We rent survey drones to surveyors and contractors, who set them up in the field and don't spare them.
We need a six-rotor mapping aircraft with its own camera, 200 a year.

1. One pass must photograph the ground straight down and at 45° to all four sides, with each picture tagged with its satellite position.
2. The payload face is 4 × M4 on a 100 mm square, rated 2.5 kg, to suit our other payloads. The camera comes off by hand, and its pictures are copied without opening it.
3. It hovers for 29 minutes with the camera and lands with a fifth of its charge. It uses our stock packs: 22.2 V, 22 Ah, 210 × 92 × 66 mm, 2.6 kg each. Packs are changed without tools.
4. Take-off mass with camera and packs: 15 kg.
5. It works from a pad 2.5 m wide.
6. For the van, the main body fits a case 800 × 750 × 550 mm inside, and no other piece is longer than 900 mm.
7. It works in wind of 10 m/s.
8. It takes a touchdown at 1.6 m/s, pitched by up to 5°, without a permanent bend.
9. It comes home through a shower without damage.
10. A damaged motor, or whatever holds it, is replaced on site with hand tools and no soldering.
11. Plugging in the packs must never start a rotor. The crew can stop every drive even if the flight computer hangs. A fault in one drive mustn't stop the others, and the aircraft must still land under control.
12. Price aim: €14,000 with camera, without packs.
13. The maker has machining, casting, sheet metal, plastics, rubber, printing and electronics in house or nearby, and buys composites, drives and standard parts from trade suppliers.

## Design

**Lifting it from a 2.5 m pad**

I start with the packs, since they are fixed. One holds 22.2 V × 22 Ah = 488 Wh. My mass list with two comes to 17.2 kg, or 28 N a rotor. A 28-inch propeller sweeps 0.40 m², so the ideal hover power is 28^1.5 / √(2 × 1.2 × 0.40) ≈ 150 W. At 57% for blades, motor and controller together, six take about 1.6 kW. Two packs then give 977 × 0.8 / 1,600 = 0.49 h. With one pack the craft weighs 14.6 kg and hovers for only some 19 minutes. Four would take it to 22 kg. I take two, in series for 44.4 V, which keeps the hover current at 36 A.

The pad limits the propeller. With 39 mm between discs, 32-inch propellers span 2.52 m, which is too wide. Thirty-inch ones fit and save about 7% of the power, but they lengthen each arm by 50 mm and raise the bending at its root by an eighth. I stay with 28 inches on a 750 mm radius.

Each rotor gives 60 N at 3,100 rpm, 360 N in all, or 2.1 times the weight. Hover needs 3,100 × √(28/60) = 2,120 rpm and about 1.0 N m; full thrust needs 2.1 N m. An 8010 outrunner gives 1.3 N m continuously and 2.1 at its peak, so it drives the propeller directly. Its two 12 × 24 × 6 bearings carry the 60 N easily. Wind of 10 m/s on about 0.25 m² pushes with 15 N, which a tilt of 5° balances.

**Arms that come off**

Folding arms would keep the wiring whole. Turned 90° sideways, though, a pod reaches √(322² + 483²) = 580 mm from the centre, far outside the case. Folded down, it reaches 483 mm below an arm plane that stands only 355 mm up. So the arms come off, which also lets a hirer replace a bent one.

At the joint, 60 N × 428 mm makes 26 N m. A 65 mm spigot slides 25 mm into a socket, a key pin sets the motor upright, and a threaded collar draws the flanges together. Keeping them shut takes 2 × 26 N m / 37 mm = 1.4 kN. With greased threads at a friction of 0.12, 20 N m on a hook spanner gives about 1.8 kN. A brass-tipped set screw locks the collar. The plugs meet in the last 7 mm, after the key has engaged.

The arm steps down as its bending falls: stock carbon tube of 54 × 1, then 38 × 1, joined by turned 6061 cones with 22 mm bonded laps. The thin tube sees only 12 MPa, so stiffness governs. The pod is two PA6-GF30 mouldings, since 200 × (6 + 2) = 1,600 of each a year, with the spare arms, can carry a mould. It holds the motor on a 3 mm aluminium seat, with the controller beneath.

**A cheap skin and a stiff frame**

Price decides the body. A hand-laid carbon hull with six stubs would be lighter, but it costs hours of labour each. I choose rotation-moulded PA6 with a 2 mm wall: one simple tool makes the hollow shape, stubs included. Nylon swells and creeps, so it mustn't carry the arms alone. Inside, 2 mm laser-cut 6061 ribs take the upright bending from the sockets to an inner ring and a 3 mm phenolic floor frame. Level forks and six rim ties share the sideways bending with the hull. Tabs, slots and pins locate the parts for bonding, with no milled frame.

The lid is vacuum-formed ASA, which lets satellite signals through to an antenna on a bent bridge above the packs. Its sponge gasket needs 20 kPa × 94 cm² = 190 N, or 95 N downward from each of two toggle latches rated at 200.

**Landing on a spring**

At 1.6 m/s the craft brings 17.2 × 1.6² / 2 = 22 J. Rigid struts that gave 5 mm would pass on 4.4 kN on average; 28 mm of travel brings that down to 0.8 kN. So each pair of legs is one bowed hoop of 7075-T6 tube, 16 × 2.5, undrilled where it bends. It rocks in EPDM bushes under the belly and stands on 18 mm carbon skids. I estimate 355 MPa in a level touchdown and 435 at 5° of pitch, against 455 at yield. Travel of up to 31 mm leaves about 19 mm under the camera's screws, less what its dampers give.

**Five views under the belly**

Five bought camera modules sit on one bent 5052 carrier, one looking down and four at 45°. A brace ties the carrier's wings together. Five glass panes, 44 mm across and 1.5 thick, are bonded over the tray's 38 mm windows from outside. On the bare cone the slanting ones would gape by 22² / (2 × 96 × √2) = 1.8 mm at their sides, so each lies on a flat 2.2 mm deep. The camera hangs on eight silicone dampers, with its floating plate above the hanger, so a torn damper can't drop it. Four thumb screws on the 100 mm square and one cable plug release the camera, mount and all, and a USB socket in the hood gives the pictures.

**Power and stopping**

One main switch for all six drives would be simple, but its failure would drop the aircraft. Each arm outlet on the distribution board therefore has its own 30 A fuse, MOSFET and latch. The packs in series, their plugs and the main fuse still serve all six, so a break there would drop it too. A parachute with its own battery must open when the supply fails or a stop cuts the drives in flight, and never on the ground, where packs are unplugged and stops tried; 30-inch propellers may win back the hover time that its mass costs. All wake off, and an arming button held for a second sets them. A relay channel of the control receiver and a second radio stop, with its own receiver and hand-held transmitter, both cut the drives even if the autopilot hangs. The board feeds both receivers directly, since 5 V drawn through the autopilot could fail with it. Each controller limits its supply to 19 A, so six draw 114 A through a 150 A fuse. Two 14 AWG wires and a signal lead run inside each arm, with slack to lift out the motor seat.

**Building and servicing it**

After latches, arming button and aerial, the floor frame goes into the hull, then sockets, ribs and forks on a 60° fixture, then ring, brackets and ties. Board and plug panel are wired on the bench and lowered in together, and the deck with autopilot and antenna follows. Arms are bonded in a jig and coupled before the packs and the lid go on. The gear unscrews from outside, and the deck lifts out without unsoldering.

**Check against the brief**

- Five views: met in layout. The skid lies 28° off the side lenses' axes, so a half-field above about 25° would show it; to be tested with the chosen lenses. The position tags are wired, and their accuracy is to be tested.
- Payload: the face is met, as are removal by hand and the outside data socket. The 2.5 kg on the dampers is to be tested.
- Hover: missed with the parachute. Without it the craft hovers for 29 minutes by calculation, and each kilogram more takes off about 2.4; what 30-inch propellers win back is to be worked out, with the 60 × 28/30 = 56 N to which the motor's 2.1 N m holds them, and the time tested. Pack change without tools: met, with latches, straps and hand plugs.
- Mass: missed, at 17.2 kg against 15, and by more with the parachute. Nylon and aluminium in place of laid carbon are the price of the cost aim. A carbon hull and frame alone wouldn't close the gap: by their shapes the present ones weigh some 3 kg, sockets included, and half of that is 1.5 against the 2.2 to be saved. Does the buyer accept the mass?
- Pad: met, 2.21 m over the discs.
- Case: met without the parachute, at 704 × 669 × 493 mm; a place for it is to be found, with 57 mm of height to spare. An arm with its propeller turned in line is 809 mm long: met.
- Wind: to be tested.
- Touchdown: to be tested, with only 4% to yield when pitched, and less with the parachute or a payload of the full 2.5 kg. Both together may reach the 17.2 × (455/435)² = 18.8 kg at which the hoop yields.
- Shower: to be tested, with the gasketed hull, the sealed couplings, the draining pods and the camera. Its panes leave (44 − 38) / 2 = 3 mm of sealant all round each window, and its hood laps over the tray's rim.
- Arm change: met for motor and arm together, with a hook spanner and a 1.5 mm key; each craft goes out with both tools and two spare arms, one for either direction of spin. A damaged socket is bonded in the hull and goes back to the shop, which misses the need there: either the buyer agrees to that, or the sockets must be made to come out on site.
- Stopping and starting: the independent circuits are specified but not yet laid out on the board, and are to be tested. A broken stop lead gives no sign, so both stops are tried before each flight, and the arming button is touched only when the rotors stand. Both stops work by radio, since a stop button on the hull would lie some 0.8 m in under the turning blades. With one rotor dead and the opposite one idling, four still give 240 N against 169 N at their peak. Hovering so takes 2.1 × 42/60 = 1.5 N m from each motor, above its continuous 1.3, so how long they bear it must be worked out. As the spins alternate, each roll or pitch correction by these four can also turn the craft, and they can't hold its heading independently. Another order of spin, or a landing control that lets it turn, must be worked out and then tested.
- Price: not costed. The moulded hull, stock tubes and flat-cut frame serve it; the two spare arms work against it, since each craft then needs eight arms and drives, not six.

Vibration worries me most. I estimate the hanging gear at 32 to 44 Hz, which overlaps the rotors' 35 to 52 Hz, with only its rubber to damp it. The arms flap together at about 54 Hz, close to full rotor speed. Both need watching in the first flights. Before those, retuned hoops and bushes must clear the gear of the rotors' speeds, and stiffer tubes the arms, without lifting their sway and seesaw from at most 29 Hz to the 35 of hover, which 30-inch propellers, at (28/30)² of the speed, would lower to some 31; both are to be worked out, with the touchdown at full mass.

**A craft that can still fall or cut**

None of the changes called for above is in the model that follows. The parachute, stop circuits, landing on four rotors, gear and arms hold up its release, and so do the hover time and the buyer's answers on mass and sockets.

design.py (build123d, millimetres) builds the pieces and their assembly, and ends with product, the parts list, where each made piece names the folder of its shop programs. Its other words: bodies: what moves as one, the first standing still; joins: how the copies of a body hold; joints: a tree, each at 0 in the pose drawn; followers: pushed along until they touch; cables: drawn only; order: each copy with the way it comes from, and how far; show: about six seconds of the product at work; pushed: stays until it is moved on; yearly: how many are made in a year; spec: the ratings, loads, sizes and flows of such a product; drives: what moves each axis; tools: tool points with their payload; balances: it walks, flies, swims or balances. Part 1 of 3:

FILE: design.py
import functools
import math

from build123d import *


# Layout. The skids run along x; azimuths count anticlockwise from the nose at +x.
ROTOR_R = 750
ARM_Z = 355  # the plane of the arms' axes, above the floor
AZIMUTHS = [30 + 60 * k for k in range(6)]
BLADE_ANGLES = [135, 178, 66, 120, 176.5, 57]
GLUE = 0.2  # bond line
PLATE = 2
M25_CLEAR, M3_CLEAR, M4_CLEAR = 2.9, 3.4, 4.5
PRESS = 0.03  # interference of a dowel
UP = (Align.CENTER, Align.CENTER, Align.MIN)
DOWN = (Align.CENTER, Align.CENTER, Align.MAX)
CORNERS = [(1, 1), (-1, 1), (-1, -1), (1, -1)]

# It is conditioned to the air's moisture before it is trimmed, and its bond faces are abraded and primed.
SHELL_GLUE = 0.5  # bond line in the stubs, whose wall varies by 0.4
FRAME_GLUE = 1.2  # the wall brackets stand this far off the uneven inside of the bilge, in gap-filling polyurethane adhesive
HULL_R, HULL_WALL = 248, 2
HULL_DEPTH = 90  # also the radius of the bilge
SHOULDER_R, RIM_Z, RIM_EDGE = 120, 60, 3
NECK_R, NECK_Z, HATCH_R = 205, 67, 199
STUB_D, STUB_END, STUB_BLEND = 78, 314.5, 10
AERIAL_AZIMUTH, AERIAL_SLOPE, AERIAL_STUD, AERIAL_L = -15, 34, 6, 150  # on the bilge, where it slopes so much
BUTTON_AZIMUTH, BUTTON_D, BUTTON_L = 165, 10, 18  # the arming button, on the far bilge
GLAND_AT, GLAND_D, GLAND_L = (-98, 0), 12, 22  # the camera lead's way through the belly
DRAIN_R, DRAIN_D = 115, 3  # drains in the lee of the belly, which are also the barometers' static ports

LID_R, LID_Z, LID_SKIRT, FORM_DRAFT = 230.5, 61, 4.5, 3
LID_CONE, LID_SLOPE, LID_KNUCKLE, CROWN_SLOPE = 26, 45, 60, 24
LID_WALL = 1.3
GASKET_RADII, GASKET_T, GASKET_SQUEEZED = (211, 218), 5, 3.4  # closed-cell EPDM sponge, 20 kPa at this squeeze of 32%: 190 N in all
LID_RING_T, LID_PLAY = 1.5, 1.5

# Toggle latches, size 40, with safety catches, at nose and tail; along x from the lever's pivot, with the base's back on z = 0
LATCH_LEAN, LATCH_FLAT = 21.5, 0.8  # each lies on a flat of this depth
LATCH_T, LATCH_W, LEVER_W, LEVER_L = 0.8, 15, 9.4, 25
LATCH_PIVOT_Z, BAIL_PIVOT, BAIL_X, BAIL_WIRE = 5, (-4, 3.6), 14.1, 1.8
LATCH_HOLES, LATCH_HOLE_D = [(-6.5, 0), (-17, 0)], 2.7
LATCH_SETTING = 0.7  # the hull's holes are this much wider, to set the latch's pull
CATCH_L, CATCH_HOLES = 24, [(20, -4.25), (20, 4.25)]
SAFETY_PIVOT, SAFETY_T, SAFETY_WINDOW, SAFETY_OPEN = (-11.4, 2.7), 1.2, (-21, -12.5), 24  # the sprung catch hooks over the lever through this window

# Inner frame. Sockets, ribs, forks, ties, ring and floor frame carry the arms among themselves; the nylon is free to swell past the ribs.
FLOOR_Z = HULL_WALL - HULL_DEPTH
FLOOR_R, FLOOR_FLATS, FLOOR_WINDOW_R, FLOOR_WINDOW_D = 160, 145, 102, 50
FLOOR_T = 3
FLOOR_TOP = FLOOR_Z + FLOOR_T
RIB_FOOT, RIB_HEEL, RIB_WINDOW = (131, 151), 158, (75, 20)  # the foot drops through this window of the floor frame, and slides out to the shut end of its slot
RIB_NOSE, RIB_NECK, RIB_SHELF, RIB_TAB, RIB_CHORD = 104, 234, -38, 10, 11  # three ribs' noses lie under each pack
RING_RADII, DECK_SCREW_R, CLINCH_HOLE = (167, 187), 177, 5.4
FORK_Z, FORK_TIP, FORK_SHOULDER, FORK_PRONG = 26, 286, 25, 6  # a level fork in each socket takes the arm's sideways bending
TIE_R, TIE_W, TIE_LAP, TIE_PIN, TIE_END = 226, 13, 30, 17, 5  # six ties close the forks into a stiff-cornered hexagon; lap, pin and end count from its corners
TIE_Z = FORK_Z + PLATE
PANEL_X, PANEL_HALF, PANEL_SCREWS, PANEL_GAP = 111, 72, [-20, 0, 20], 1  # the plug panel stays on the ring when the deck is lifted
PANEL_POSTS, PANEL_POST = [(118, 24), (118, -24)], (6, 8)  # under the panel's inner edge, beside the main sockets: diameter, depth of thread
BRACKET_R, BRACKET_W, BRACKET_WINDOW = 208, 46, 32
DECK_Z = RIB_SHELF + 2 * PLATE  # its upper face
PANEL_POST_L = DECK_Z - PLATE - FLOOR_TOP

# Arm coupling, along x from the hull's centre
JOINT_X, BOND_L = 322, 22  # every bonded lap of the arm is this long
SOCKET_D, SOCKET_TAIL = STUB_D - 2 * HULL_WALL - 2 * SHELL_GLUE, 241
SOCKET_BORE, TAIL_BORE, SOCKET_STEP = 65, 70.6, 296  # bore H8
RIB_SLOT = (6, 2.5)  # in the socket's tail, for rib and fork: they clock the socket, and bear on the slots' ends
NOSE_D, NOSE_BORE, NOSE_L = 64.85, 62.2, 25  # nose d8 once it is hard anodised
SEAL_CORD, SEAL_X, SEAL_ROOT, SEAL_W = 1.5, 318.5, 62.7, 2.15  # O-ring groove to ISO 3601-2: squeezed 23%, filled 71%
FLANGE_D, FLANGE_T, SPIGOT_BORE = 82, 3, 68.6
WEB_T, WEB_RELIEF, WEB_BOSS_R = 2.5, 1.3, 19  # a web shuts socket and spigot, and carries each one's plug
THREAD_D, THREAD_PITCH, THREAD_CREST = 84, 1.5, 83.8  # the socket's crest is 83.83 once it is hard anodised, in the middle of 6g
COLLAR_D, COLLAR_START, COLLAR_END, COLLAR_BORE = 93, 315, 327.5, 79
COLLAR_EDGE, COLLAR_GROOVE, RELIEF_D = 1.5, (2, 1), 84.5
SPANNER_ANGLES, SPANNER_SLOT = [225, 315], (8, 3)  # right across the underside, for a DIN 1810 A hook spanner: 20 N m on the greased thread give 1.8 kN, and full thrust needs 1.4
KEY_X, KEY_D, KEY_L, KEY_PLAY, KEY_FLARE = 311.5, 3, 6, 0.1, 2  # the key enters its slot 16 mm before the arm is home, the plug 7
CROSS_X, CROSS_ANGLES = (303, 339), [45, 135, 225, 315]  # in the stub, in the arm
SUNK_HEAD_D, SUNK_DEPTH = 6.72, 0.15  # ISO 10642 M3: the loosened collar slides back over the arm's screws
PLUG_SECTION, PLUG_SCREWS, PLUG_TAIL, PLUG_PINS = (22, 12), 29, 8, 5
PLUG_GAP, PLUG_PLAY = 1, 0.5  # between the mated bodies, so that only the flanges stop the arm; round the nose, whose contacts float

# The rotors turn at 35 Hz in hover and 52 Hz at the most, and their blades pass at 71 Hz in hover. On the hull the arms sway and seesaw at 17 to 29 Hz, and flap together at 54.
ARM_ROOT, POD_WALL = JOINT_X + FLANGE_T, 2
ARM_THICK_D, ARM_THIN_D, ARM_TUBE_WALL = 54, 38, 1
ARM_STEPS = [(373, STUB_D), (407, ARM_THICK_D), (532, ARM_THICK_D), (548, ARM_THIN_D)]
CONE_WALL, CONE_SEAT_WALL, ARM_DRAIN_X, POD_NECK = 1.2, 2, 353, 690
SLEEVE_D = STUB_D - 2 * CONE_SEAT_WALL - 2 * GLUE
THICK_LAP_D, THIN_LAP_D = (d - 2 * ARM_TUBE_WALL - 2 * GLUE for d in (ARM_THICK_D, ARM_THIN_D))
POD_R, POD_BLEND, POD_TOP, POD_FLOOR = 54.5, 10, 23, -36
POD_SHOULDER, POD_HEEL, POD_MOUTH_R = 5, 14, 44.5
TONGUE_W, TONGUE_H = 1, 1.5
BOSSES, BOSS_D, BOSS_BORE, BOSS_TOP = [(20 * i, 25 * j) for i, j in CORNERS], 11.4, 7.6, 2.5
GUSSET_T, GUSSET_TOP = 1.4, -0.5  # from the two inner pillars to the neck
LIMITER_D, LIMITER_FLANGE, LIMITER_BORE = 4.8, (7, 2), 3.2  # the seat's screws clamp these sleeves, not the nylon
VENT, VENT_PITCH = (28, 4), 10
SEAT_Z, SEAT_SIZE, SEAT_T = 1, (54, 72), 3
ESC_SIZE, ESC_PLATE, ESC_LUGS = (56, 30, 11), 3, [(0, 31), (0, -31)]

# Motor, 8010 outrunner, from its mounting face
MOTOR_Z, MOTOR_R, MOTOR_H = SEAT_Z + SEAT_T, 43, 33
RIM_BOTTOM, RIM_TOP, SPOKE_ANGLE = 23.5, 27, 67
BASE_R, BASE_T, MOTOR_SCREW_R = 27, 5, 20
STACK_Z, STACK_H, SLOTS, POLES = 9, 10, 36, 42
YOKE_RADII, COIL_RADII, STATOR_R, TOOTH_W = (28, 30), (30.5, 38), 40, 1.5
MAGNET_T, BELL_WALL, SHAFT_BORE = 1.6, 1, 8.5
SHAFT_D, BEARING_D, BEARING_W, BEARING_Z = 12, 24, 6, (3, 16)  # two of size 6901

# Propeller, 28 x 9.2 inches, from the hub's underside: 60 N at 3,100 rpm. Carbon over foam with a solid hub, bought in balanced pairs
HUB_R, HUB_T = 22.5, 7
HUB_HOLE_R, HUB_SCREWS, HUB_PINS, PIN_D, PILOT_D = 18, [47, 133, 227, 313], [90, 270], 3, 10
BLADE_EDGE = 0.8
BLADE = [  # radius; leading edge y, z; trailing edge y, z; thickness; camber
    (10, 14, 3.5, -14, 3.5, 6.4, 0),
    (24, 16, 3.5, -16, 3.5, 6.4, 0),
    (38, 23, 8, -20, 1.5, 7, 1),
    (58, 31, 13, -26.5, -3.5, 6.5, 2.6),
    (90, 33, 13, -26, -3, 5.2, 3.6),
    (150, 32.5, 12.5, -20, 0.5, 3.8, 3.4),
    (210, 30.5, 12.5, -14.5, 3.5, 3.3, 2.9),
    (270, 26.5, 12.5, -12, 6.3, 2.7, 2.2),
    (315, 20.5, 13, -10.5, 8.5, 2.2, 1.5),
    (340, 13.5, 14.5, -8.5, 11.5, 1.7, 0.7),
    (351, 7.5, 16.5, -5.5, 14.8, 1.3, 0.3),
    (355.5, 2, 17.5, -2, 17, 1, 0),
]

# The whole hoop springs: a touchdown at 1.6 m/s bends it to 355 MPa when level, and to 435 at 5 degrees of pitch; it yields at 455.
SKID_D, SKID_L, SKID_Y, TUBE_WALL, SKID_PLUG = 18, 700, 322, 1, 2
LEG_D, LEG_WALL, LEG_X, LEG_TOE = 16, 2.5, 143, 4  # the legs close toward the belly by this angle
LEG_BEND_R, HOOP_DROP = 180, 11  # the hoop's axis lies this far under the belly
TEE_W, TEE_R, TEE_H, TEE_SEAT, TEE_SLIT, TEE_SCREWS = 19, 11, 44, 24, 12, (18, 34)
SADDLE_Y, SADDLE_T, SADDLE_WALL, SADDLE_EAR, SADDLE_SCREWS = 70, 12, 2.5, (17.5, 20), 28  # each stands under a rib's foot
BUSH_SQUEEZE, BROACH_HOLE = 0.3, 4.2  # the hoop rocks in rubber bushes; the saddles' nuts are fast in the floor frame, so the gear comes off from outside
CLAMP_PLAY, SLIT, LEAD_IN = 0.1, 1.2, 0.6

# Damped mount under the belly
MOUNT_SCREWS, MOUNT_DROP = [(50 * i, 50 * j) for i, j in CORNERS], 30  # payload face: 4 x M4 on a 100 square
HANGER_RADII, FLOAT_R, DAMPER_R = (49, 79), 66, 58
BIG_DAMPER, SMALL_DAMPER = (15, 7), (10, 5)  # height between the plates, neck
HANGER_Z = ARM_Z - HULL_DEPTH - MOUNT_DROP - PLATE
FLOAT_Z = HANGER_Z + PLATE + BIG_DAMPER[0]

# Five-lens oblique camera, from the tray's underside
CAMERA_Z, CAMERA_R, HOOD_SKIRT, HOOD_ARC, HOOD_TOP, HOOD_WALL = 52, 123, (49, 58), 105, 158, 1.3
TRAY_FLAT_R, TRAY_R, TRAY_WALL, WINDOW_D = 72, 121, 1.5, 38
PANE_D, PANE_T, PANE_FLAT = 44, 1.5, 2.2  # the slanting panes lie on flats of this depth in the tray's cone
CARRIER_Z, CARRIER_T, CARRIER_HALF, CARRIER_BEND = 23, 1.5, 59, 1.5  # upper face
WING_W, WING_L, WING_LENS, OBLIQUE = 50, 53, 27, 45
MODULE_SIZE, LENS_D, LENS_L, MODULE_SCREWS = (44, 44, 30), 36, 20, [(17.5, 17.5), (-17.5, -17.5)]
POSTS, POST_D, POST_THREAD = [(30 * i, 30 * j) for i, j in CORNERS], 8, 10
BRACE_T, BRACE_W, BRACE_HALF, BRACE_FOOT, BRACE_SCREW = 1.2, 14, 36, (52, 66), 60.5  # ties the wings' tips to the posts; foot and screw count along the wing
HOOD_SPACER_L, CONTROLLER_H, CONTROLLER_SCREWS = 40, 26, [(17.5 * i, 17.5 * j) for i, j in CORNERS]
BRACE_Z = HOOD_TOP - HOOD_WALL - HOOD_SPACER_L - BRACE_T  # its underside
POST_L = BRACE_Z - CARRIER_Z
CAMERA_PLUG_AT, CAMERA_PLUG_D = (237, 28), 10  # azimuth, and elevation on the hood's arc
DATA_SOCKET_AT, DATA_SOCKET_D = (135, 20), 12  # the survey data are fetched here

# Equipment
PACK_SIZE, PACK_Y, STRAP_X, STRAP_W, STRAP_T = (210, 92, 66), 83, 55, 20, 1.2
STOP_LEG, STOP_T, STOP_L, STOP_Y, STOP_PLAY, STOP_HOLES = 15, 1.5, 36, 96, 0.5, [(9, 11), (9, -11)]  # an angle at each end of a pack
STOP_PAD = (20, 42, 3)  # sponge on the angle's face, larger than it, so that no metal edge meets the cells
MAIN_PLUGS = [(130, 46), (130, -46)]
FUSE_AT, FUSE_SIZE, FUSE_SCREWS, FUSE_STUDS = (150, 0), (48, 18, 20), 56, 30  # MIDI fuse: M5 studs 30 apart
BOARD_R, BOARD_T, BOARD_SPACER, BOARD_SCREW_R, BOARD_SCREWS = 85, 2, 12, 67, [60, 120, 240, 300]
BOARD_Z = FLOOR_TOP + BOARD_SPACER
DECK_POST_L, DECK_POST_STUD = DECK_Z - PLATE - BOARD_Z - BOARD_T, 6  # they hold the board down and the deck up
FEED_PAD_X, FEED_PAD_Y, FEED_PAD_HOLE = 65, 12, 4.3  # wire pads for the packs
PAD_R, PAD_Y, PAD_HOLE = 77, 3.6, 2.7  # an XT60PW socket for each arm; its mouth faces out over the board's edge
OUTLET_SECTION, OUTLET_BODY, OUTLET_NOSE, OUTLET_WALL, OUTLET_PLUG_L = (15.5, 8.2), (-1.85, 7.65), 7.7, 0.85, 23  # XT60
HEADERS = {"autopilot A": (-56, 0), "autopilot B": (-66, 6.25), "video": (-66, -10), "camera": (-76, 0), "arming": (-32, 45), "receiver": (-22, 45), "stop": (-76, -20), "radio": (-24, -52)}  # their middles
PILOT_PLATE, PILOT_DAMPERS, PILOT_SIZE = (88, 54), [(37 * i, 20 * j) for i, j in CORNERS], (60, 44, 18)
PILOT_Z = DECK_Z + SMALL_DAMPER[0] + PLATE
CABLE_SLOT_X = 53
BRIDGE_HALF, BRIDGE_H, BRIDGE_SLOPE, BRIDGE_W, BRIDGE_FOOT, BRIDGE_T, BRIDGE_BEND = 70, 104, 61, 68, 18, 1.2, 1.5
BRIDGE_SCREWS = [(81 * i, 29 * j) for i, j in CORNERS]
PUCK_D, PUCK_H, PUCK_SCREWS, PUCK_LEAD_X = 66, 18, [(0, 17), (0, -17)], -CABLE_SLOT_X + 5
RADIO_SIZE, RADIO_R, RADIO_TAIL = (56, 34, 13), 112, -128  # the stop receiver lies across the tail
VIDEO_X, VIDEO_FINS, VIDEO_SCREWS, VIDEO_LEAD = 91, (9, 1.2, 8), [(0, 20), (0, -20)], ((5, 0), 8)  # it hangs outside, in the rotors' wash; fins: number, thickness, height


def polar(radius, angle, centre=(0, 0)):
    return (centre[0] + radius * math.cos(math.radians(angle)), centre[1] + radius * math.sin(math.radians(angle)))


def tan(angle):
    return math.tan(math.radians(angle))


# Places that several pieces share. A screw's place has z along its axis, toward the head.
FLIP = Rot(180, 0, 0)
LATCH_SEAT = polar(HULL_R - SHOULDER_R, LATCH_LEAN)[0] + SHOULDER_R - LATCH_FLAT  # from the hull's centre
LATCH_PLANE = Rot(0, 90 - LATCH_LEAN, 0) * Rot(0, 0, 180) * Pos(0, 0, LATCH_SEAT)
LID_EDGE = Pos(LID_R, 0, LID_Z + LID_SKIRT) * Rot(0, LID_SLOPE, 0) * Rot(0, 0, 180)
BAIL_OVER_EDGE = (LATCH_PLANE.inverse() * LID_EDGE * Pos(BAIL_WIRE / 2, 0, BAIL_PIVOT[1])).position
CATCH_PLACE = LID_EDGE * Pos((BAIL_OVER_EDGE.Z - BAIL_PIVOT[1]) / math.sin(math.radians(90 - LATCH_LEAN - LID_SLOPE)), 0, 0)
LATCH_PLACE = LATCH_PLANE * Pos((LATCH_PLANE.inverse() * CATCH_PLACE * Pos(BAIL_WIRE / 2, 0, BAIL_PIVOT[1])).position.X - BAIL_X, 0, 0)
ENDS = [Rot(0, 0, 0), Rot(0, 0, 180)]
AERIAL_PLACE = Rot(0, 0, AERIAL_AZIMUTH) * Pos(HULL_R - HULL_DEPTH, 0, 0) * Rot(0, 180 - AERIAL_SLOPE, 0) * Pos(0, 0, HULL_DEPTH)
BUTTON_PLACE = Rot(0, 0, BUTTON_AZIMUTH - AERIAL_AZIMUTH) * AERIAL_PLACE
SADDLE_PLACES = [Pos((LEG_X - (SKID_Y - SADDLE_Y) * tan(LEG_TOE)) * i, SADDLE_Y * j, -HULL_DEPTH) * Rot(0, 0, -LEG_TOE * i * j) for i, j in CORNERS]
SADDLE_SPOTS = [tuple((place * Pos(side * SADDLE_SCREWS / 2, 0)).position)[:2] for place in SADDLE_PLACES for side in (-1, 1)]
PLUG_SPOTS, FUSE_SPOTS = ([(-apart / 2, 0), (apart / 2, 0)] for apart in (PLUG_SCREWS, FUSE_SCREWS))
BOARD_SPOTS = [polar(BOARD_SCREW_R, a) for a in BOARD_SCREWS]
VIDEO_SPOTS = [(VIDEO_X + x, y) for x, y in VIDEO_SCREWS]
FLOOR_HOLES = [(M4_CLEAR, MOUNT_SCREWS), (M3_CLEAR, BOARD_SPOTS + PANEL_POSTS + VIDEO_SPOTS), (VIDEO_LEAD[1], [(VIDEO_X + VIDEO_LEAD[0][0], 0)])]
DECK_SPOTS, PANEL_SPOTS = ([polar(DECK_SCREW_R, a) for a in angles] for angles in ([a + 30 for a in AZIMUTHS[:-1]], PANEL_SCREWS))
RING_SPOTS = DECK_SPOTS + PANEL_SPOTS
STOP_PLACES = [Pos((PACK_SIZE[0] / 2 + STOP_PLAY + STOP_PAD[2]) * i, STOP_Y * j) * Rot(0, 0, 90 - 90 * i) for i, j in CORNERS]
STOP_SPOTS = [tuple((place * Pos(*spot)).position)[:2] for place in STOP_PLACES for spot in STOP_HOLES]
DAMPER_SPOTS = [polar(DAMPER_R, 22.5 + 45 * k) for k in range(8)]
MOTOR_SPOTS = [polar(MOTOR_SCREW_R, 45 + 90 * k) for k in range(4)]
HUB_SCREW_SPOTS, HUB_PIN_SPOTS = ([polar(HUB_HOLE_R, a) for a in angles] for angles in (HUB_SCREWS, HUB_PINS))
WING = Pos(CARRIER_HALF, 0, CARRIER_Z) * Rot(0, -OBLIQUE, 0) * Pos(WING_LENS, 0, 0)
MODULE_PLACES = [Pos(0, 0, CARRIER_Z), *(Rot(0, 0, 90 * k) * WING for k in range(4))]
BRACE_PLACES = [place * Pos(BRACE_SCREW - WING_LENS, 0, BRACE_T) for place in MODULE_PLACES[1:]]
CAMERA_PLUG_PLACE, DATA_SOCKET_PLACE = (Rot(0, 0, azimuth) * Pos(CAMERA_R - HOOD_ARC, 0, HOOD_SKIRT[1]) * Rot(0, 90 - rise, 0) * Pos(0, 0, HOOD_ARC) for azimuth, rise in (CAMERA_PLUG_AT, DATA_SOCKET_AT))


def cross_places(x, diameter, angles=CROSS_ANGLES):
    """Where the cross screws of a coupling meet this diameter."""
    return [Pos(x, 0, 0) * Rot(angle - 90, 0, 0) * Pos(0, 0, diameter / 2) for angle in angles]


def drills(places, diameter, depth):
    """Holes that go in at these places, against their z."""
    return [place * Solid.make_cylinder(diameter / 2, depth + 1, Plane.XY.offset(-depth)) for place in places]


def outline(points, plane=Plane.XY):
    with BuildSketch(plane) as sketch:
        with BuildLine():
            Polyline(*points, close=True)
        make_face()
    return sketch.sketch


# ---------------------------------------------------------------- hull and lid


@functools.cache
def hull_body(wall, stub_end):
    """The closed shape of the hull, smaller all round by wall."""
    rim = RIM_Z - wall
    neck_foot, neck_top = (NECK_R - wall, rim), (NECK_R - wall - 0.3, NECK_Z - wall)
    with BuildPart() as body:
        with BuildSketch(Plane.XZ) as section:
            with BuildLine():
                bilge = CenterArc((HULL_R - HULL_DEPTH, 0), HULL_DEPTH - wall, -90, 90)
                shoulder = CenterArc((HULL_R - SHOULDER_R, 0), SHOULDER_R - wall, 0, math.degrees(math.asin(rim / (SHOULDER_R - wall))))
                Polyline(shoulder @ 1, neck_foot, neck_top, (0, NECK_Z - wall), (0, wall - HULL_DEPTH), bilge @ 0)
            make_face()
            for corner, radius in ((shoulder @ 1, RIM_EDGE - wall), (neck_top, RIM_EDGE - wall), (neck_foot, 1 + wall)):
                fillet(section.vertices().sort_by_distance(corner)[0], radius)
        revolve(axis=Axis.Z)
        with PolarLocations(NECK_R, 6, AZIMUTHS[0]):
            Cylinder(STUB_D / 2 - wall, stub_end - NECK_R, rotation=(0, 90, 0), align=UP)
        fillet(body.edges().filter_by(GeomType.BSPLINE), STUB_BLEND + wall)
        with Locations(*[end * LATCH_PLANE * Pos(0, 0, -wall) for end in ENDS]):
            Box(220, 70, 10, align=UP, mode=Mode.SUBTRACT)
    return body.part


def hull_holes():
    """Diameter and places of the hull's holes, from outside."""
    belly = lambda spots: [Pos(*spot, -HULL_DEPTH) * FLIP for spot in spots]
    return [
        (LATCH_HOLE_D + LATCH_SETTING, [end * LATCH_PLACE * Pos(*spot) for end in ENDS for spot in LATCH_HOLES]),
        (M3_CLEAR, [Rot(0, 0, a) * place for a in AZIMUTHS for place in cross_places(CROSS_X[0], STUB_D)]),
        *((d, belly(spots)) for d, spots in FLOOR_HOLES),
        (M3_CLEAR, belly(SADDLE_SPOTS)),
        (AERIAL_STUD + 0.5, [AERIAL_PLACE]),
        (BUTTON_D + 0.2, [BUTTON_PLACE]),
        (GLAND_D + 0.2, belly([GLAND_AT])),
        (DRAIN_D, belly([polar(DRAIN_R, a) for a in BOARD_SCREWS])),
    ]


def make_hull():
    with BuildPart() as hull:
        add(hull_body(0, STUB_END))
        add(hull_body(HULL_WALL, STUB_END + 1), mode=Mode.SUBTRACT)
        with Locations((0, 0, RIM_Z)):
            Cylinder(HATCH_R, 20, align=UP, mode=Mode.SUBTRACT)
        add([hole for d, places in hull_holes() for hole in drills(places, d, 2 * HULL_WALL)], mode=Mode.SUBTRACT)
    return hull.part


def lid_body(wall, below=0):
    """The lid's dome, smaller by wall, with its skirt drawn on below the edge."""
    cone_top = polar(LID_CONE, 180 - LID_SLOPE, (LID_R, LID_Z + LID_SKIRT))
    knuckle = polar(-LID_KNUCKLE, 90 - LID_SLOPE, cone_top)
    crown_start = polar(LID_KNUCKLE, 90 - CROWN_SLOPE, knuckle)
    crown_r = crown_start[0] / math.sin(math.radians(CROWN_SLOPE))
    corner = (LID_R - wall, LID_Z + LID_SKIRT - wall * tan(45 - LID_SLOPE / 2))
    with BuildPart() as body:
        with BuildSketch(Plane.XZ):
            with BuildLine():
                bend = CenterArc(knuckle, LID_KNUCKLE - wall, 90 - LID_SLOPE, LID_SLOPE - CROWN_SLOPE)
                crown = CenterArc(polar(-crown_r, 90 - CROWN_SLOPE, crown_start), crown_r - wall, 90 - CROWN_SLOPE, CROWN_SLOPE)
                Polyline(crown @ 1, (0, LID_Z - below), (corner[0] + tan(FORM_DRAFT) * (LID_SKIRT + below), LID_Z - below), corner, bend @ 0)
            make_face()
        revolve(axis=Axis.Z)
    return body.part


LID_HOLES = [end * CATCH_PLACE * Pos(*spot) for end in ENDS for spot in CATCH_HOLES]


def make_lid():
    with BuildPart() as lid:
        add(lid_body(0))
        add(lid_body(LID_WALL, 1), mode=Mode.SUBTRACT)
        add(drills(LID_HOLES, M25_CLEAR, 3), mode=Mode.SUBTRACT)
    return lid.part


def make_lid_ring():
    with BuildPart() as ring:  # finds the hull's neck, and keeps the lid's edge round so that two latches press the whole gasket
        with BuildSketch():
            Circle(LID_R - LID_WALL - GLUE)
            Circle(NECK_R + LID_PLAY, mode=Mode.SUBTRACT)
        extrude(amount=LID_RING_T)
    return ring.part


def make_gasket():
    with BuildPart() as gasket:
        with BuildSketch():
            Circle(GASKET_RADII[1])
            Circle(GASKET_RADII[0], mode=Mode.SUBTRACT)
        extrude(amount=GASKET_T)
    return gasket.part


def make_latch_base():
    wide, ear = LEVER_W - 2 * LATCH_T - 0.3, 2.7
    with BuildPart() as base:
        with Locations((-9.15, 0)):
            Box(23.7, wide, LATCH_T, align=UP)
        fillet(base.edges().filter_by(Axis.Z).group_by(Axis.X)[0], wide / 3)
        with BuildSketch(Plane.XZ):
            with Locations((0, LATCH_PIVOT_Z)):
                Circle(ear)
                Rectangle(2 * ear, LATCH_PIVOT_Z, align=(Align.CENTER, Align.MAX))
        extrude(amount=wide / 2, both=True)
        with Locations((0, 0, LATCH_T)):
            Box(3 * ear, wide - 2 * LATCH_T, 20, align=UP, mode=Mode.SUBTRACT)
        with Locations(*LATCH_HOLES):
            Cylinder(LATCH_HOLE_D / 2, 4, mode=Mode.SUBTRACT)
        with Locations(Location((0, 0, LATCH_PIVOT_Z), (90, 0, 0))):  # the rivet
            Cylinder(1, LEVER_W + 1.4)
            with Locations((0, 0, LEVER_W / 2 + 0.4), (0, 0, -LEVER_W / 2 - 0.4)):
                Cylinder(1.6, 0.6)
        with Locations((SAFETY_PIVOT[0], 0, 0)), GridLocations(0, SAFETY_T + 0.2 + LATCH_T, 1, 2):  # the safety catch's ears and pin; its spring is left out
            Box(3, LATCH_T, SAFETY_PIVOT[1] + 1.5, align=UP)
        with Locations(Location((SAFETY_PIVOT[0], 0, SAFETY_PIVOT[1]), (90, 0, 0))):
            Cylinder(0.6, SAFETY_T + 1)
    return base.part


def make_latch_lever():
    top = LATCH_PIVOT_Z + 3.8
    with BuildPart() as lever:
        with BuildSketch(Plane.XZ):
            for centre, radius in (((0, LATCH_PIVOT_Z), 3.8), (BAIL_PIVOT, BAIL_WIRE / 2 + LATCH_T), ((-18, top - LATCH_T), LATCH_T)):
                with Locations(centre):
                    Circle(radius)
            add(Face(Wire.make_convex_hull(edges())))
        extrude(amount=LEVER_W / 2, both=True)
        with Locations((0, 0, top - LATCH_T)):
            Box(100, LEVER_W - 2 * LATCH_T, 20, align=DOWN, mode=Mode.SUBTRACT)
        with Locations((10, 0, top)):
            Box(20, LEVER_W - 2 * LATCH_T, 4, mode=Mode.SUBTRACT)
        tab = [(-17, top - LATCH_T), (-21, top - LATCH_T), (-LEVER_L, top + LATCH_T), (-LEVER_L, top + 2 * LATCH_T), (-21, top), (-17, top)]
        extrude(outline(tab, Plane.XZ), amount=LEVER_W / 2, both=True)
        with Locations((sum(SAFETY_WINDOW) / 2, 0, top)):
            Box(SAFETY_WINDOW[1] - SAFETY_WINDOW[0], SAFETY_T + 0.6, 4, mode=Mode.SUBTRACT)
        for (x, z), d in (((0, LATCH_PIVOT_Z), 2), (BAIL_PIVOT, BAIL_WIRE)):
            with Locations(Location((x, 0, z), (90, 0, 0))):
                Cylinder(d / 2 + 0.05, 2 * LEVER_W, mode=Mode.SUBTRACT)
    return lever.part


def make_latch_safety():
    """The hook bears on the lever over its own pivot, so a knock can't throw it off; a thumb draws its eye toward the lever's tab."""
    (x, z), edge, top = SAFETY_PIVOT, SAFETY_WINDOW[1] - 0.1, LATCH_PIVOT_Z + 3.9
    eye = (edge - 1.2, top + 3.2)
    with BuildPart() as safety:
        with BuildSketch(Plane.XZ):
            add(outline([(x + 1, z + 1), (edge, top - 1.6), (edge, top), (edge + 1.3, top), (edge + 1.3, top + 0.5), (edge, eye[1]), (edge - 2.4, eye[1]), (edge - 2.4, top - 1.6), (x - 1.4, z)]))
            for centre, outer, inner in ((SAFETY_PIVOT, 1.5, 0.65), (eye, 2.5, 1.3)):
                with Locations(centre):
                    Circle(outer)
                    Circle(inner, mode=Mode.SUBTRACT)
        extrude(amount=SAFETY_T / 2, both=True)
    return safety.part


def make_latch_bail():
    (x, z), y = BAIL_PIVOT, (LATCH_W - BAIL_WIRE) / 2
    inner = LEVER_W / 2 - LATCH_T
    with BuildPart() as bail:
        with BuildLine():
            path = FilletPolyline((x, -inner, z), (x, -y, z), (BAIL_X, -y, z), (BAIL_X, y, z), (x, y, z), (x, inner, z), radius=1.4)
        with BuildSketch(Plane((x, -inner, z), z_dir=(0, 1, 0))):
            Circle(BAIL_WIRE / 2)
        sweep(path=path)
    return bail.part


def make_catch():
    curl = BAIL_PIVOT[1] + 0.75 * BAIL_WIRE
    with BuildPart() as catch:
        with BuildSketch():
            with Locations((CATCH_L / 2, 0)):
                Rectangle(CATCH_L, 7.5)
            with Locations((CATCH_HOLES[0][0], 0)):
                SlotOverall(LATCH_W, 8, rotation=90)
            with Locations(*CATCH_HOLES):
                Circle(LATCH_HOLE_D / 2, mode=Mode.SUBTRACT)
        extrude(amount=LATCH_T)
        with BuildSketch(Plane.XZ):  # the hook
            with BuildLine():
                outer = CenterArc((BAIL_WIRE, curl), BAIL_WIRE + LATCH_T, 90, 90)
                inner = CenterArc((BAIL_WIRE, curl), BAIL_WIRE, 90, 90)
                heel = CenterArc((0, LATCH_T), LATCH_T, 180, 90)
                for a, b in ((outer @ 0, inner @ 0), (outer @ 1, heel @ 0), (heel @ 1, inner @ 1)):
                    Line(a, b)
            make_face()
        extrude(amount=3.75, both=True)
    return catch.part


# ---------------------------------------------------------------- inner frame


def make_floor_frame():
    (toe, end), (window, wide) = RIB_FOOT, RIB_WINDOW
    mouth, half, slot = toe - 3, wide / 2, PLATE / 2 + GLUE
    with BuildSketch() as way:  # a rib's window, the flared mouth and the slot, with a relief across its end
        Polygon((window, -half), (mouth - half, -half), (toe, -slot), (end, -slot), (end, slot), (toe, slot), (mouth - half, half), (window, half), align=None)
        fillet(way.vertices().group_by(Axis.X)[0], 6)
        with Locations((end + GLUE - 1, 0)):
            SlotOverall(6, 2, rotation=90)
    with BuildPart() as frame:
        with BuildSketch():
            RegularPolygon(FLOOR_FLATS, 6, major_radius=False, rotation=AZIMUTHS[0])
            Circle(FLOOR_R, mode=Mode.INTERSECT)
            Circle(56, mode=Mode.SUBTRACT)
            with Locations(*[polar(FLOOR_WINDOW_R, a) for a in BOARD_SCREWS]):
                Circle(FLOOR_WINDOW_D / 2, mode=Mode.SUBTRACT)
            with Locations(GLAND_AT):
                Circle(13, mode=Mode.SUBTRACT)
            with PolarLocations(0, 6, AZIMUTHS[0]):
                add(way.sketch, mode=Mode.SUBTRACT)
            for d, spots in [*FLOOR_HOLES, (BROACH_HOLE, SADDLE_SPOTS)]:
                with Locations(*spots):
                    Circle(d / 2, mode=Mode.SUBTRACT)
        extrude(amount=FLOOR_T)
    return frame.part


def tab(middle, foot, wide, high):
    """The corners of an upright tab with a lead-in, from its outer to its inner foot."""
    a, b, lead = middle + wide / 2, middle - wide / 2, 0.6
    return [(a, foot), (a, foot + high - lead), (a - lead, foot + high), (b + lead, foot + high), (b, foot + high - lead), (b, foot)]


FORK_SEAT, FORK_R = SOCKET_TAIL + RIB_SLOT[0] - GLUE, TAIL_BORE / 2 - 0.1  # the shoulders of rib and fork end here, and their prongs bear in this radius


def make_rib():
    """Takes an arm's upright bending from its socket to the inner ring and the floor frame, and carries the deck on its nose. It keeps clear of bilge and shoulder."""
    lug, tip, spine, crotch = SOCKET_D / 2 - GLUE, SOCKET_STEP - WEB_T - 1, RING_RADII[1] + 4, SOCKET_TAIL + 4
    (toe, end), deck, seat = RIB_FOOT, DECK_Z - PLATE, RING_RADII[0] - 2
    prong = [(RIB_NECK, lug), (FORK_SEAT, lug), (FORK_SEAT, FORK_R), (tip - 1, FORK_R), (tip, FORK_R - 1), (tip, FORK_R - 7), (crotch, FORK_R - RIB_CHORD - 4)]
    foot = [(toe, FLOOR_Z), (end, FLOOR_Z), (end, FLOOR_TOP), (RIB_HEEL, FLOOR_TOP), (205, -65)]
    back = [(RIB_NECK, FORK_Z), (TIE_R - 6, FORK_Z), (spine, -16), (spine, RIB_SHELF), *tab(DECK_SCREW_R, RIB_SHELF, RIB_TAB, PLATE), (seat, RIB_SHELF), (seat, deck)]
    nose = [(RIB_NOSE, deck), (RIB_NOSE, deck - 6), (toe, deck - 20)]
    with BuildPart() as rib:
        with BuildSketch() as sketch:
            add(outline([*foot, *[(x, -z) for x, z in prong], *prong[::-1], *back, *nose]))
            fillet([sketch.vertices().sort_by_distance(corner)[0] for corner in ((crotch, prong[-1][1]), (crotch, -prong[-1][1]), foot[-1], nose[-1])], 10)
            fillet(sketch.vertices().sort_by_distance((spine, RIB_SHELF))[0], 3)
            for centre, r in (((150, -58), 12), ((179, -57), 9), ((226, -6), 9)):  # the leads are tied through these
                with Locations(centre):
                    Circle(r, mode=Mode.SUBTRACT)
        extrude(amount=PLATE)
    return rib.part


def along_tie(s, out=0):
    """The point s along a tie from the hexagon's corner on an arm's axis, and out from its middle line."""
    return polar(out, 30, polar(s, 120, (TIE_R, 0)))


TIE_PINS = [(along_tie(TIE_PIN)[0], side * along_tie(TIE_PIN)[1]) for side in (1, -1)]


def make_fork():
    """Straddles the rib's neck and lies on its ledge. The prongs are bonded in the socket's bore, and a tie is pinned and bonded on each wing."""
    edge, slot = math.sqrt(FORK_R**2 - TIE_Z**2), PLATE / 2 + GLUE
    corner = TIE_R - TIE_W / math.sqrt(3)
    half = [(RIB_NECK - GLUE, slot), (FORK_SEAT + 3, slot), (FORK_TIP, edge - FORK_PRONG), (FORK_TIP, edge - 1), (FORK_TIP - 1, edge), (FORK_SEAT, edge), (FORK_SEAT, FORK_SHOULDER),
            (TIE_R, FORK_SHOULDER), along_tie(TIE_LAP, TIE_W / 2), along_tie(TIE_LAP, -TIE_W / 2)]
    with BuildPart() as fork:
        with BuildSketch():
            add(outline([*half, (corner, 0), *[(x, -y) for x, y in half[::-1]]]))
            with Locations(*TIE_PINS):
                Circle((PIN_D - PRESS) / 2, mode=Mode.SUBTRACT)
        extrude(amount=PLATE)
    return fork.part


def make_rim_tie():
    """Spans from fork to fork, and drops over their pins. The wall bracket is bonded to its shoulders, and keeps it from buckling."""
    across, half = polar(TIE_R, 30)
    with BuildPart() as tie:
        with BuildSketch():
            with Locations((across, 0)):
                Rectangle(TIE_W, 2 * (half - TIE_END))
                Rectangle(BRACKET_R - across, BRACKET_W, align=(Align.MIN, Align.CENTER))
                with GridLocations(0, 2 * (half - TIE_PIN), 1, 2):
                    Circle(PIN_D / 2 + GLUE, mode=Mode.SUBTRACT)
            with Locations((BRACKET_R, 0)):
                RectangleRounded(4 * PLATE, BRACKET_WINDOW - 2 * GLUE, 1.5)
            with Locations((BRACKET_R - 3, 0)):
                SlotOverall(BRACKET_WINDOW - 6, 6, rotation=90, mode=Mode.SUBTRACT)
        extrude(amount=PLATE)
    return tie.part


def make_inner_ring():
    with BuildPart() as ring:
        with BuildSketch():
            Circle(RING_RADII[1])
            Circle(RING_RADII[0], mode=Mode.SUBTRACT)
            with Locations(*RING_SPOTS):
                Circle(CLINCH_HOLE / 2, mode=Mode.SUBTRACT)
            with PolarLocations(DECK_SCREW_R, 6, AZIMUTHS[0]):  # for the ribs' tabs
                Rectangle(RIB_TAB + 3 * GLUE, PLATE + 3 * GLUE, mode=Mode.SUBTRACT)
        extrude(amount=PLATE)
    return ring.part


def make_wall_bracket():
    """A ladder that hangs from the rim's flange. The rim tie's tongue locates it by its top window, and the bond at its foot takes up the moulding's error."""
    half, top = BRACKET_W / 2, RIM_Z - HULL_WALL
    bilge = lambda y: -math.sqrt((FLOOR_Z + FRAME_GLUE) ** 2 - (math.hypot(BRACKET_R + PLATE, y) - HULL_R + HULL_DEPTH) ** 2)
    with BuildPart() as bracket:
        with BuildSketch():
            with BuildLine():
                foot = ThreePointArc((-half, bilge(half)), (0, bilge(0)), (half, bilge(half)))
                Polyline(foot @ 1, (half, top), (-half, top), foot @ 0)
            make_face()
            with Locations((0, -4)), GridLocations(0, 39, 1, 3):
                RectangleRounded(BRACKET_WINDOW, BRACKET_WINDOW, 4, mode=Mode.SUBTRACT)
        extrude(amount=PLATE)
    return bracket.part


def make_deck():
    with BuildPart() as deck:
        with BuildSketch():
            Circle(RING_RADII[1])
            with Locations((PANEL_X - PANEL_GAP, 0)):
                RectangleRounded(100, 2 * (PANEL_HALF + PANEL_GAP), 5, align=(Align.MIN, Align.CENTER), mode=Mode.SUBTRACT)
            with Locations((0, PACK_Y), (0, -PACK_Y)):
                with GridLocations(2 * STRAP_X, PACK_SIZE[1] + 2 * STRAP_T, 2, 2):  # strap slots
                    SlotCenterToCenter(STRAP_W + 1, 4, mode=Mode.SUBTRACT)
                with Locations((-84, 0), (-18, 0), (18, 0), (84, 0)):  # air under the packs
                    SlotOverall(76, 24, rotation=90, mode=Mode.SUBTRACT)
            with Locations((0, 151), (0, -151)):
                SlotOverall(100, 22, mode=Mode.SUBTRACT)
            with Locations((CABLE_SLOT_X, 0), (-CABLE_SLOT_X, 0)):  # the autopilot's leads pass here with their plugs
                SlotOverall(46, 12, rotation=90, mode=Mode.SUBTRACT)
            with GridLocations(26, 0, 2, 1):
                SlotOverall(46, 18, rotation=90, mode=Mode.SUBTRACT)
            with Locations((-104, 0)):
                SlotOverall(56, 22, rotation=90, mode=Mode.SUBTRACT)
            with Locations((-140, 0)):
                SlotOverall(110, 30, rotation=90, mode=Mode.SUBTRACT)
            for d, spots in ((M4_CLEAR, DECK_SPOTS), (M3_CLEAR, BRIDGE_SCREWS + STOP_SPOTS), (SMALL_DAMPER[1], PILOT_DAMPERS)):
                with Locations(*spots):
                    Circle(d / 2, mode=Mode.SUBTRACT)
        extrude(amount=PLATE)
    return deck.part


def make_plug_panel():
    """Carries the main sockets and the fuse, which are wired to the power board on the bench and go in with it."""
    with BuildPart() as panel:
        with BuildSketch():
            Circle(RING_RADII[1])
            with Locations((PANEL_X, 0)):
                RectangleRounded(100, 2 * PANEL_HALF, 4, align=(Align.MIN, Align.CENTER), mode=Mode.INTERSECT)
            with Locations(*[Location(spot, 90) for spot in MAIN_PLUGS]):
                add(plug_cutout(), mode=Mode.SUBTRACT)
            with Locations(Location(FUSE_AT, 90)):
                add(plug_cutout(FUSE_SIZE[:2], FUSE_SCREWS), mode=Mode.SUBTRACT)
            for d, spots in ((M4_CLEAR, PANEL_SPOTS), (M3_CLEAR, PANEL_POSTS)):
                with Locations(*spots):
                    Circle(d / 2, mode=Mode.SUBTRACT)
        extrude(amount=PLATE)
    return panel.part


def post(diameter, length, thread_d, depth):
    """A round post, tapped at both ends."""
    with BuildPart() as part:
        Cylinder(diameter / 2, length, align=UP)
        chamfer(part.edges().filter_by(GeomType.CIRCLE), 0.3)
        add(drills([FLIP, Pos(0, 0, length)], thread_d, depth), mode=Mode.SUBTRACT)
    return part.part


def make_panel_post():
    return post(PANEL_POST[0], PANEL_POST_L, 3, PANEL_POST[1])


def make_pack_stop():
    with BuildPart() as stop:
        extrude(outline([(0, 0), (STOP_LEG, 0), (STOP_LEG, STOP_T), (STOP_T, STOP_T), (STOP_T, STOP_LEG), (0, STOP_LEG)], Plane.XZ), amount=STOP_L / 2, both=True)
        with Locations(*STOP_HOLES):
            Cylinder(M3_CLEAR / 2, STOP_T, align=UP, mode=Mode.SUBTRACT)
    return stop.part


def make_stop_pad():
    high, wide, thick = STOP_PAD
    with BuildPart() as pad:
        with BuildSketch():
            RectangleRounded(high, wide, 2, align=(Align.MIN, Align.CENTER))
        extrude(amount=thick)
    return pad.part


# ---------------------------------------------------------------- arm coupling


def socket_profile():
    """As (x, radius): the outside from the tail to the mouth, and the two bores, each from its end in to the web."""
    tail, outer, bore, crest = SOCKET_TAIL, SOCKET_D / 2, SOCKET_BORE / 2, THREAD_CREST / 2
    outside = [(tail, outer - 0.4), (tail + 0.4, outer), (STUB_END, outer), (STUB_END, crest - 1), (STUB_END + 1, crest), (JOINT_X - 1, crest), (JOINT_X, crest - 1)]
    return outside, [(tail, TAIL_BORE / 2 + 0.3), (tail + 0.3, TAIL_BORE / 2), (SOCKET_STEP - WEB_T, TAIL_BORE / 2)], [(JOINT_X, bore + 0.6), (JOINT_X - 1.6, bore), (SOCKET_STEP, bore)]


def spigot_profile():
    """As (x, radius): the outside from the nose to the tail, and the two bores, each from its end in to the web."""
    tip, tail, nose, outer, under_seal = JOINT_X - NOSE_L, ARM_ROOT + BOND_L, NOSE_D / 2, SLEEVE_D / 2, SEAL_ROOT / 2 - 1.1
    outside = [(tip, nose - 0.5), (tip + 1.5, nose), (JOINT_X, nose), (JOINT_X, FLANGE_D / 2), (ARM_ROOT, FLANGE_D / 2), (ARM_ROOT, outer), (tail - 0.4, outer), (tail, outer - 0.4)]
    return outside, [(tip, NOSE_BORE / 2), (SEAL_X - 4, NOSE_BORE / 2), (SEAL_X - 2.5, under_seal), (JOINT_X, under_seal)], [(tail, SPIGOT_BORE / 2), (JOINT_X + WEB_T, SPIGOT_BORE / 2)]


KEY_PLACE = cross_places(KEY_X, SOCKET_D, [90])[0]
KEY_SLOT_END = KEY_X + 1
LOCK_L, LOCK_TIP = 5, 0.7
LOCK_PLACE = cross_places(JOINT_X + 1.3, FLANGE_D + 2 * LOCK_L, [270])[0]  # a set screw's brass tip on the keyed flange keeps the collar from turning
COLLAR_MIDDLE = (COLLAR_START + COLLAR_END) / 2
SPANNER_PLACES = cross_places(COLLAR_MIDDLE, COLLAR_D, SPANNER_ANGLES)
SOCKET_WEB, SPIGOT_WEB = (-Plane.YZ).offset(WEB_T - SOCKET_STEP), Plane.YZ.offset(JOINT_X + WEB_T)  # their backs
PLUG_WINDOW = [side + 0.2 for side in PLUG_SECTION]
RELIEF_WIDTHS = 16, 12  # in the socket's web, in the spigot's


def web_cuts(relief):
    """Into a web's back at z = 0: the window that clocks the plug, its tapped holes, and a relief round its seat."""
    with BuildPart() as cuts:
        with BuildSketch():
            RectangleRounded(*PLUG_WINDOW, 3.1)
            with Locations(*PLUG_SPOTS):
                Circle(1.25)
        extrude(amount=-WEB_T)
        add(ring(WEB_BOSS_R, WEB_BOSS_R + relief, -WEB_RELIEF, WEB_RELIEF))
    return cuts.part

def make_socket():
    outside, tail_bore, mouth = socket_profile()
    with BuildPart() as socket:
        revolve(outline([*outside, *mouth, (mouth[-1][0], 0), (tail_bore[-1][0], 0), *tail_bore[::-1]]), Axis.X)
        with Locations(SOCKET_WEB):
            add(web_cuts(RELIEF_WIDTHS[0]), mode=Mode.SUBTRACT)
        with Locations((SOCKET_TAIL, 0, 0)):
            Box(2 * RIB_SLOT[0], RIB_SLOT[1], 2 * SOCKET_D, mode=Mode.SUBTRACT)
        with Locations((SOCKET_TAIL, 0, FORK_Z + PLATE / 2)):
            Box(2 * RIB_SLOT[0], 2 * SOCKET_D, RIB_SLOT[1], mode=Mode.SUBTRACT)
        add(drills(cross_places(CROSS_X[0], SOCKET_D), 3, 5), mode=Mode.SUBTRACT)
        add(drills([KEY_PLACE], KEY_D - PRESS, 5), mode=Mode.SUBTRACT)
    return socket.part


def make_spigot():
    outside, nose_bore, tail_bore = spigot_profile()
    tip, half = outside[0][0], (KEY_D + KEY_PLAY) / 2
    with BuildPart() as spigot:
        revolve(outline([*outside, *tail_bore, (tail_bore[-1][0], 0), (nose_bore[-1][0], 0), *nose_bore[::-1]]), Axis.X)
        with Locations(SPIGOT_WEB):
            add(web_cuts(RELIEF_WIDTHS[1]), mode=Mode.SUBTRACT)
        with Locations(Plane.YZ.offset(SEAL_X - SEAL_W / 2)):
            add(ring(SEAL_ROOT / 2, SOCKET_BORE / 2, 0, SEAL_W), mode=Mode.SUBTRACT)
        with BuildSketch(Plane.XY.offset(NOSE_BORE / 2 - 1)):  # the key's slot, with a flared mouth
            Polygon((tip, -half - KEY_FLARE), (tip + KEY_FLARE, -half), (KEY_SLOT_END, -half), (KEY_SLOT_END, half), (tip + KEY_FLARE, half), (tip, half + KEY_FLARE), align=None)
            with Locations((KEY_SLOT_END, 0)):
                Circle(half)
        extrude(amount=3, mode=Mode.SUBTRACT)
        add(drills(cross_places(CROSS_X[1], SLEEVE_D), 3, 4), mode=Mode.SUBTRACT)
    return spigot.part


def make_collar():
    thread, relief, bore = THREAD_D / 2, RELIEF_D / 2, COLLAR_BORE / 2
    section = [(COLLAR_START, thread), (JOINT_X, thread), (JOINT_X, relief), (ARM_ROOT, relief), (ARM_ROOT, bore), (COLLAR_END, bore), (COLLAR_END, COLLAR_D / 2), (COLLAR_START, COLLAR_D / 2)]
    with BuildPart() as collar:
        with BuildSketch() as sketch:
            add(outline(section))
            fillet(sketch.vertices().group_by(Axis.Y)[-1], COLLAR_EDGE)
            with Locations((COLLAR_MIDDLE, COLLAR_D / 2)):
                Rectangle(COLLAR_GROOVE[0], 2 * COLLAR_GROOVE[1], mode=Mode.SUBTRACT)
        revolve(axis=Axis.X)
        add(drills([LOCK_PLACE], 3, LOCK_L), mode=Mode.SUBTRACT)
        with Locations(*SPANNER_PLACES):
            Box(COLLAR_END - COLLAR_START, *SPANNER_SLOT, align=DOWN, mode=Mode.SUBTRACT)
    return collar.part


def plug_cutout(section=PLUG_SECTION, screws=PLUG_SCREWS):
    with BuildSketch() as cutout:
        RectangleRounded(section[0] + 0.8, section[1] + 0.8, 3)
        with GridLocations(screws, 0, 2, 1):
            Circle(M25_CLEAR / 2)
    return cutout.sketch


PLUG_NOSE, PLUG_FLANGE, PLUG_REACH = 8, 3, (JOINT_X - SOCKET_STEP - PLUG_GAP) / 2


def plug_half(length, shroud, hole=M25_CLEAR, play=PLUG_PLAY):
    """Half of a polarised power plug, with a gasketed flange on z = 0 if it has screw holes; its body ends at z = length."""
    flanged = hole > 0
    wide, high = PLUG_SECTION
    with BuildPart() as plug:
        with BuildSketch(Plane.XY.offset(-PLUG_TAIL * flanged)):
            RectangleRounded(wide, high, 3)
        extrude(amount=length + PLUG_TAIL * flanged)
        if flanged:
            with BuildSketch():
                SlotOverall(PLUG_SCREWS + 8, high + 5)
                with GridLocations(PLUG_SCREWS, 0, 2, 1):
                    Circle(hole / 2, mode=Mode.SUBTRACT)
            extrude(amount=PLUG_FLANGE)
        with BuildSketch(Plane.XY.offset(length)) as nose:  # two cut corners polarise it
            Rectangle(wide - 4 + play * shroud, high - 4 + play * shroud)
            chamfer(nose.vertices().group_by(Axis.X)[0], 2.5)
        extrude(amount=-PLUG_NOSE - play if shroud else PLUG_NOSE, mode=Mode.SUBTRACT if shroud else Mode.ADD)
        if not shroud:
            chamfer(plug.faces().sort_by(Axis.Z)[-1].edges(), 1)
    return plug.part


def make_stub_plug():
    return plug_half(PLUG_REACH, False)


def make_arm_plug():
    return plug_half(PLUG_REACH, True)


# ---------------------------------------------------------------- arm and pod


def cone_profile(start, end, lap):
    """Outside and inside as (x, radius) of a cone between two of the arm's steps, and of the lap that follows it into a tube."""
    (x0, d0), (x1, d1) = start, end
    slope, tail, bore = (d0 - d1) / 2 / (x1 - x0), x1 + BOND_L, lap / 2 - CONE_WALL
    inner = d0 / 2 - CONE_WALL * math.hypot(1, slope)
    bore_at = lambda radius: (x0 + (inner - radius) / slope, radius)
    return [(x0, d0 / 2), (x1, d1 / 2), (x1, lap / 2), (tail - 0.4, lap / 2), (tail, lap / 2 - 0.4)], bore_at, [(x1 - 2, inner - slope * (x1 - 2 - x0)), (x1, bore), (tail, bore)]


def arm_cone_profile():
    """Outside and inside as (x, radius), each from the root outward. The wall is thicker where the screws are sunk."""
    outside, bore_at, lap = cone_profile(*ARM_STEPS[:2], THICK_LAP_D)
    seat, wide = STUB_D / 2 - CONE_SEAT_WALL, STUB_D / 2 - CONE_WALL
    return [(ARM_ROOT, STUB_D / 2), *outside], [(ARM_ROOT, seat + 0.4), (ARM_ROOT + 0.4, seat), (ARM_ROOT + BOND_L, seat), (ARM_ROOT + BOND_L + 2, wide), bore_at(wide), *lap]


def reducer_profile():
    """Outside and inside as (x, radius), each from the thick tube outward."""
    outside, bore_at, lap = cone_profile(*ARM_STEPS[2:], THIN_LAP_D)
    step, r = ARM_STEPS[2][0], THICK_LAP_D / 2
    return [(step - BOND_L, r - 0.4), (step - BOND_L + 0.4, r), (step - 0.5, r), (step - 0.5, ARM_THICK_D / 2), *outside], [(step - BOND_L, r - CONE_WALL), bore_at(r - CONE_WALL), *lap]


ARM_HOLES, ARM_DRAIN = cross_places(CROSS_X[1], STUB_D), cross_places(ARM_DRAIN_X, STUB_D, [270])
TUBE_SPANS = (ARM_STEPS[1][0], ARM_STEPS[2][0] - 0.5), (ARM_STEPS[3][0], POD_NECK)


def make_arm_cone():
    outside, inside = arm_cone_profile()
    with BuildPart() as cone:
        revolve(outline(outside + inside[::-1]), Axis.X)
        with Locations(*ARM_HOLES):
            CounterSinkHole(M3_CLEAR / 2, SUNK_HEAD_D / 2 + SUNK_DEPTH, 4, 90)
        add(drills(ARM_DRAIN, DRAIN_D, 3), mode=Mode.SUBTRACT)  # spray that comes in by the pod leaves here, before the spigot's web
    return cone.part


def make_arm_reducer():
    outside, inside = reducer_profile()
    with BuildPart() as reducer:
        revolve(outline(outside + inside[::-1]), Axis.X)
    return reducer.part


def arm_tube(diameter, start, end):
    with BuildPart() as tube:
        with BuildSketch(Plane.YZ.offset(start)):
            Circle(diameter / 2)
            Circle(diameter / 2 - ARM_TUBE_WALL, mode=Mode.SUBTRACT)
        extrude(amount=end - start)
    return tube.part


def make_thick_tube():
    return arm_tube(ARM_THICK_D, *TUBE_SPANS[0])


def make_thin_tube():
    return arm_tube(ARM_THIN_D, *TUBE_SPANS[1])


POD_ROOT = POD_NECK - BOND_L
POD_MEET = math.degrees(math.asin((ARM_THIN_D / 2 + POD_BLEND) / (POD_R + POD_BLEND)))  # where the neck's blend runs into the ball


def pod_outline(wall, root):
    """Half of the pod's plan, smaller by wall: the lap in the thin tube, the blend and the ball."""
    lap, neck = THIN_LAP_D / 2 - wall, ARM_THIN_D / 2 - wall
    with BuildSketch() as plan:
        with BuildLine():
            blend = CenterArc(polar(POD_R + POD_BLEND, 180 - POD_MEET, (ROTOR_R, 0)), POD_BLEND + wall, -90, 90 - POD_MEET)
            ball = CenterArc((ROTOR_R, 0), POD_R - wall, 0, 180 - POD_MEET)
            Polyline(ball @ 0, (root, 0), (root, lap), (POD_NECK + wall, lap), (POD_NECK + wall, neck), blend @ 0)
        make_face()
    return plan.sketch


def pod_dome(wall, root):
    with BuildPart() as dome:
        revolve(pod_outline(wall, root), Axis.X, 180)
        with Locations((ROTOR_R, 0, POD_TOP - wall)):
            Cylinder(POD_R + 1, 50, align=UP, mode=Mode.SUBTRACT)
        fillet([e for e in dome.edges().filter_by(GeomType.CIRCLE) if abs(e.arc_center.Z - POD_TOP + wall) < 0.01], POD_SHOULDER - wall)
    return dome.part


def pod_bowl(wall, root):
    neck_end = Plane.YZ.offset(polar(POD_R - wall, 180 - POD_MEET, (ROTOR_R, 0))[0])
    with BuildPart() as neck:
        revolve(pod_outline(wall, root), -Axis.X, 180)
        split(bisect_by=neck_end, keep=Keep.BOTTOM)
    with BuildPart() as bowl:
        with BuildSketch(Plane.XZ) as section:
            with Locations((ROTOR_R, 0)):
                Circle(POD_R - wall)
                Rectangle(POD_R + 1, -POD_FLOOR - wall, align=(Align.MIN, Align.MAX), mode=Mode.INTERSECT)
            fillet(section.vertices().group_by(Axis.Y)[0].sort_by(Axis.X)[-1], POD_HEEL - wall)
        revolve(axis=Axis((ROTOR_R, 0, 0), (0, 0, 1)))
        split(bisect_by=neck_end)
        add(neck.part)
    return bowl.part


def pod_half(side, wall, root=POD_ROOT):
    """The upper (1) or lower (-1) half of the pod as a solid, smaller all round by wall."""
    return pod_dome(wall, root) if side > 0 else pod_bowl(wall, root)


def pod_slab(wall, height, root=POD_ROOT):
    """The pod's plan, smaller by wall, standing on the seam."""
    with BuildPart() as slab:
        with BuildSketch():
            add(pod_outline(wall, root))
            mirror(about=Plane.XZ)
        extrude(amount=height, dir=(0, 0, 1))
    return slab.part


def pod_rebate():
    return pod_slab(POD_WALL - TONGUE_W - 0.1, TONGUE_H + 0.1)


def pod_tongue():
    return pod_slab(POD_WALL - TONGUE_W, TONGUE_H) - pod_slab(POD_WALL, TONGUE_H, POD_ROOT - 1)


def pod_mouth():
    return Solid.make_cylinder(POD_MOUTH_R, 2 * POD_WALL, Plane((ROTOR_R, 0, POD_TOP - 2 * POD_WALL)))


def pod_bosses():
    """Four pillars, still solid, from the pod's floor up to the motor seat, and two gussets toward the neck."""
    high, (x, y) = SEAT_Z - POD_FLOOR, BOSSES[0]
    top, foot = GUSSET_T / 2, GUSSET_T / 2 + (GUSSET_TOP - POD_FLOOR) * tan(0.6)
    with BuildPart() as bosses:
        with Locations(*[(ROTOR_R + x, y, SEAT_Z) for x, y in BOSSES]):
            Cone(BOSS_D / 2 + high * tan(1), BOSS_D / 2, high, align=DOWN)
        with BuildSketch(Plane.YZ.offset(ROTOR_R - x)):
            with GridLocations(2 * y, 0, 2, 1):
                Polygon((-foot, POD_FLOOR), (foot, POD_FLOOR), (top, GUSSET_TOP), (-top, GUSSET_TOP), align=None)
        extrude(amount=x - POD_R)
        add(pod_half(-1, POD_WALL / 2) + pod_slab(POD_WALL / 2, SEAT_Z), mode=Mode.INTERSECT)
    return bosses.part
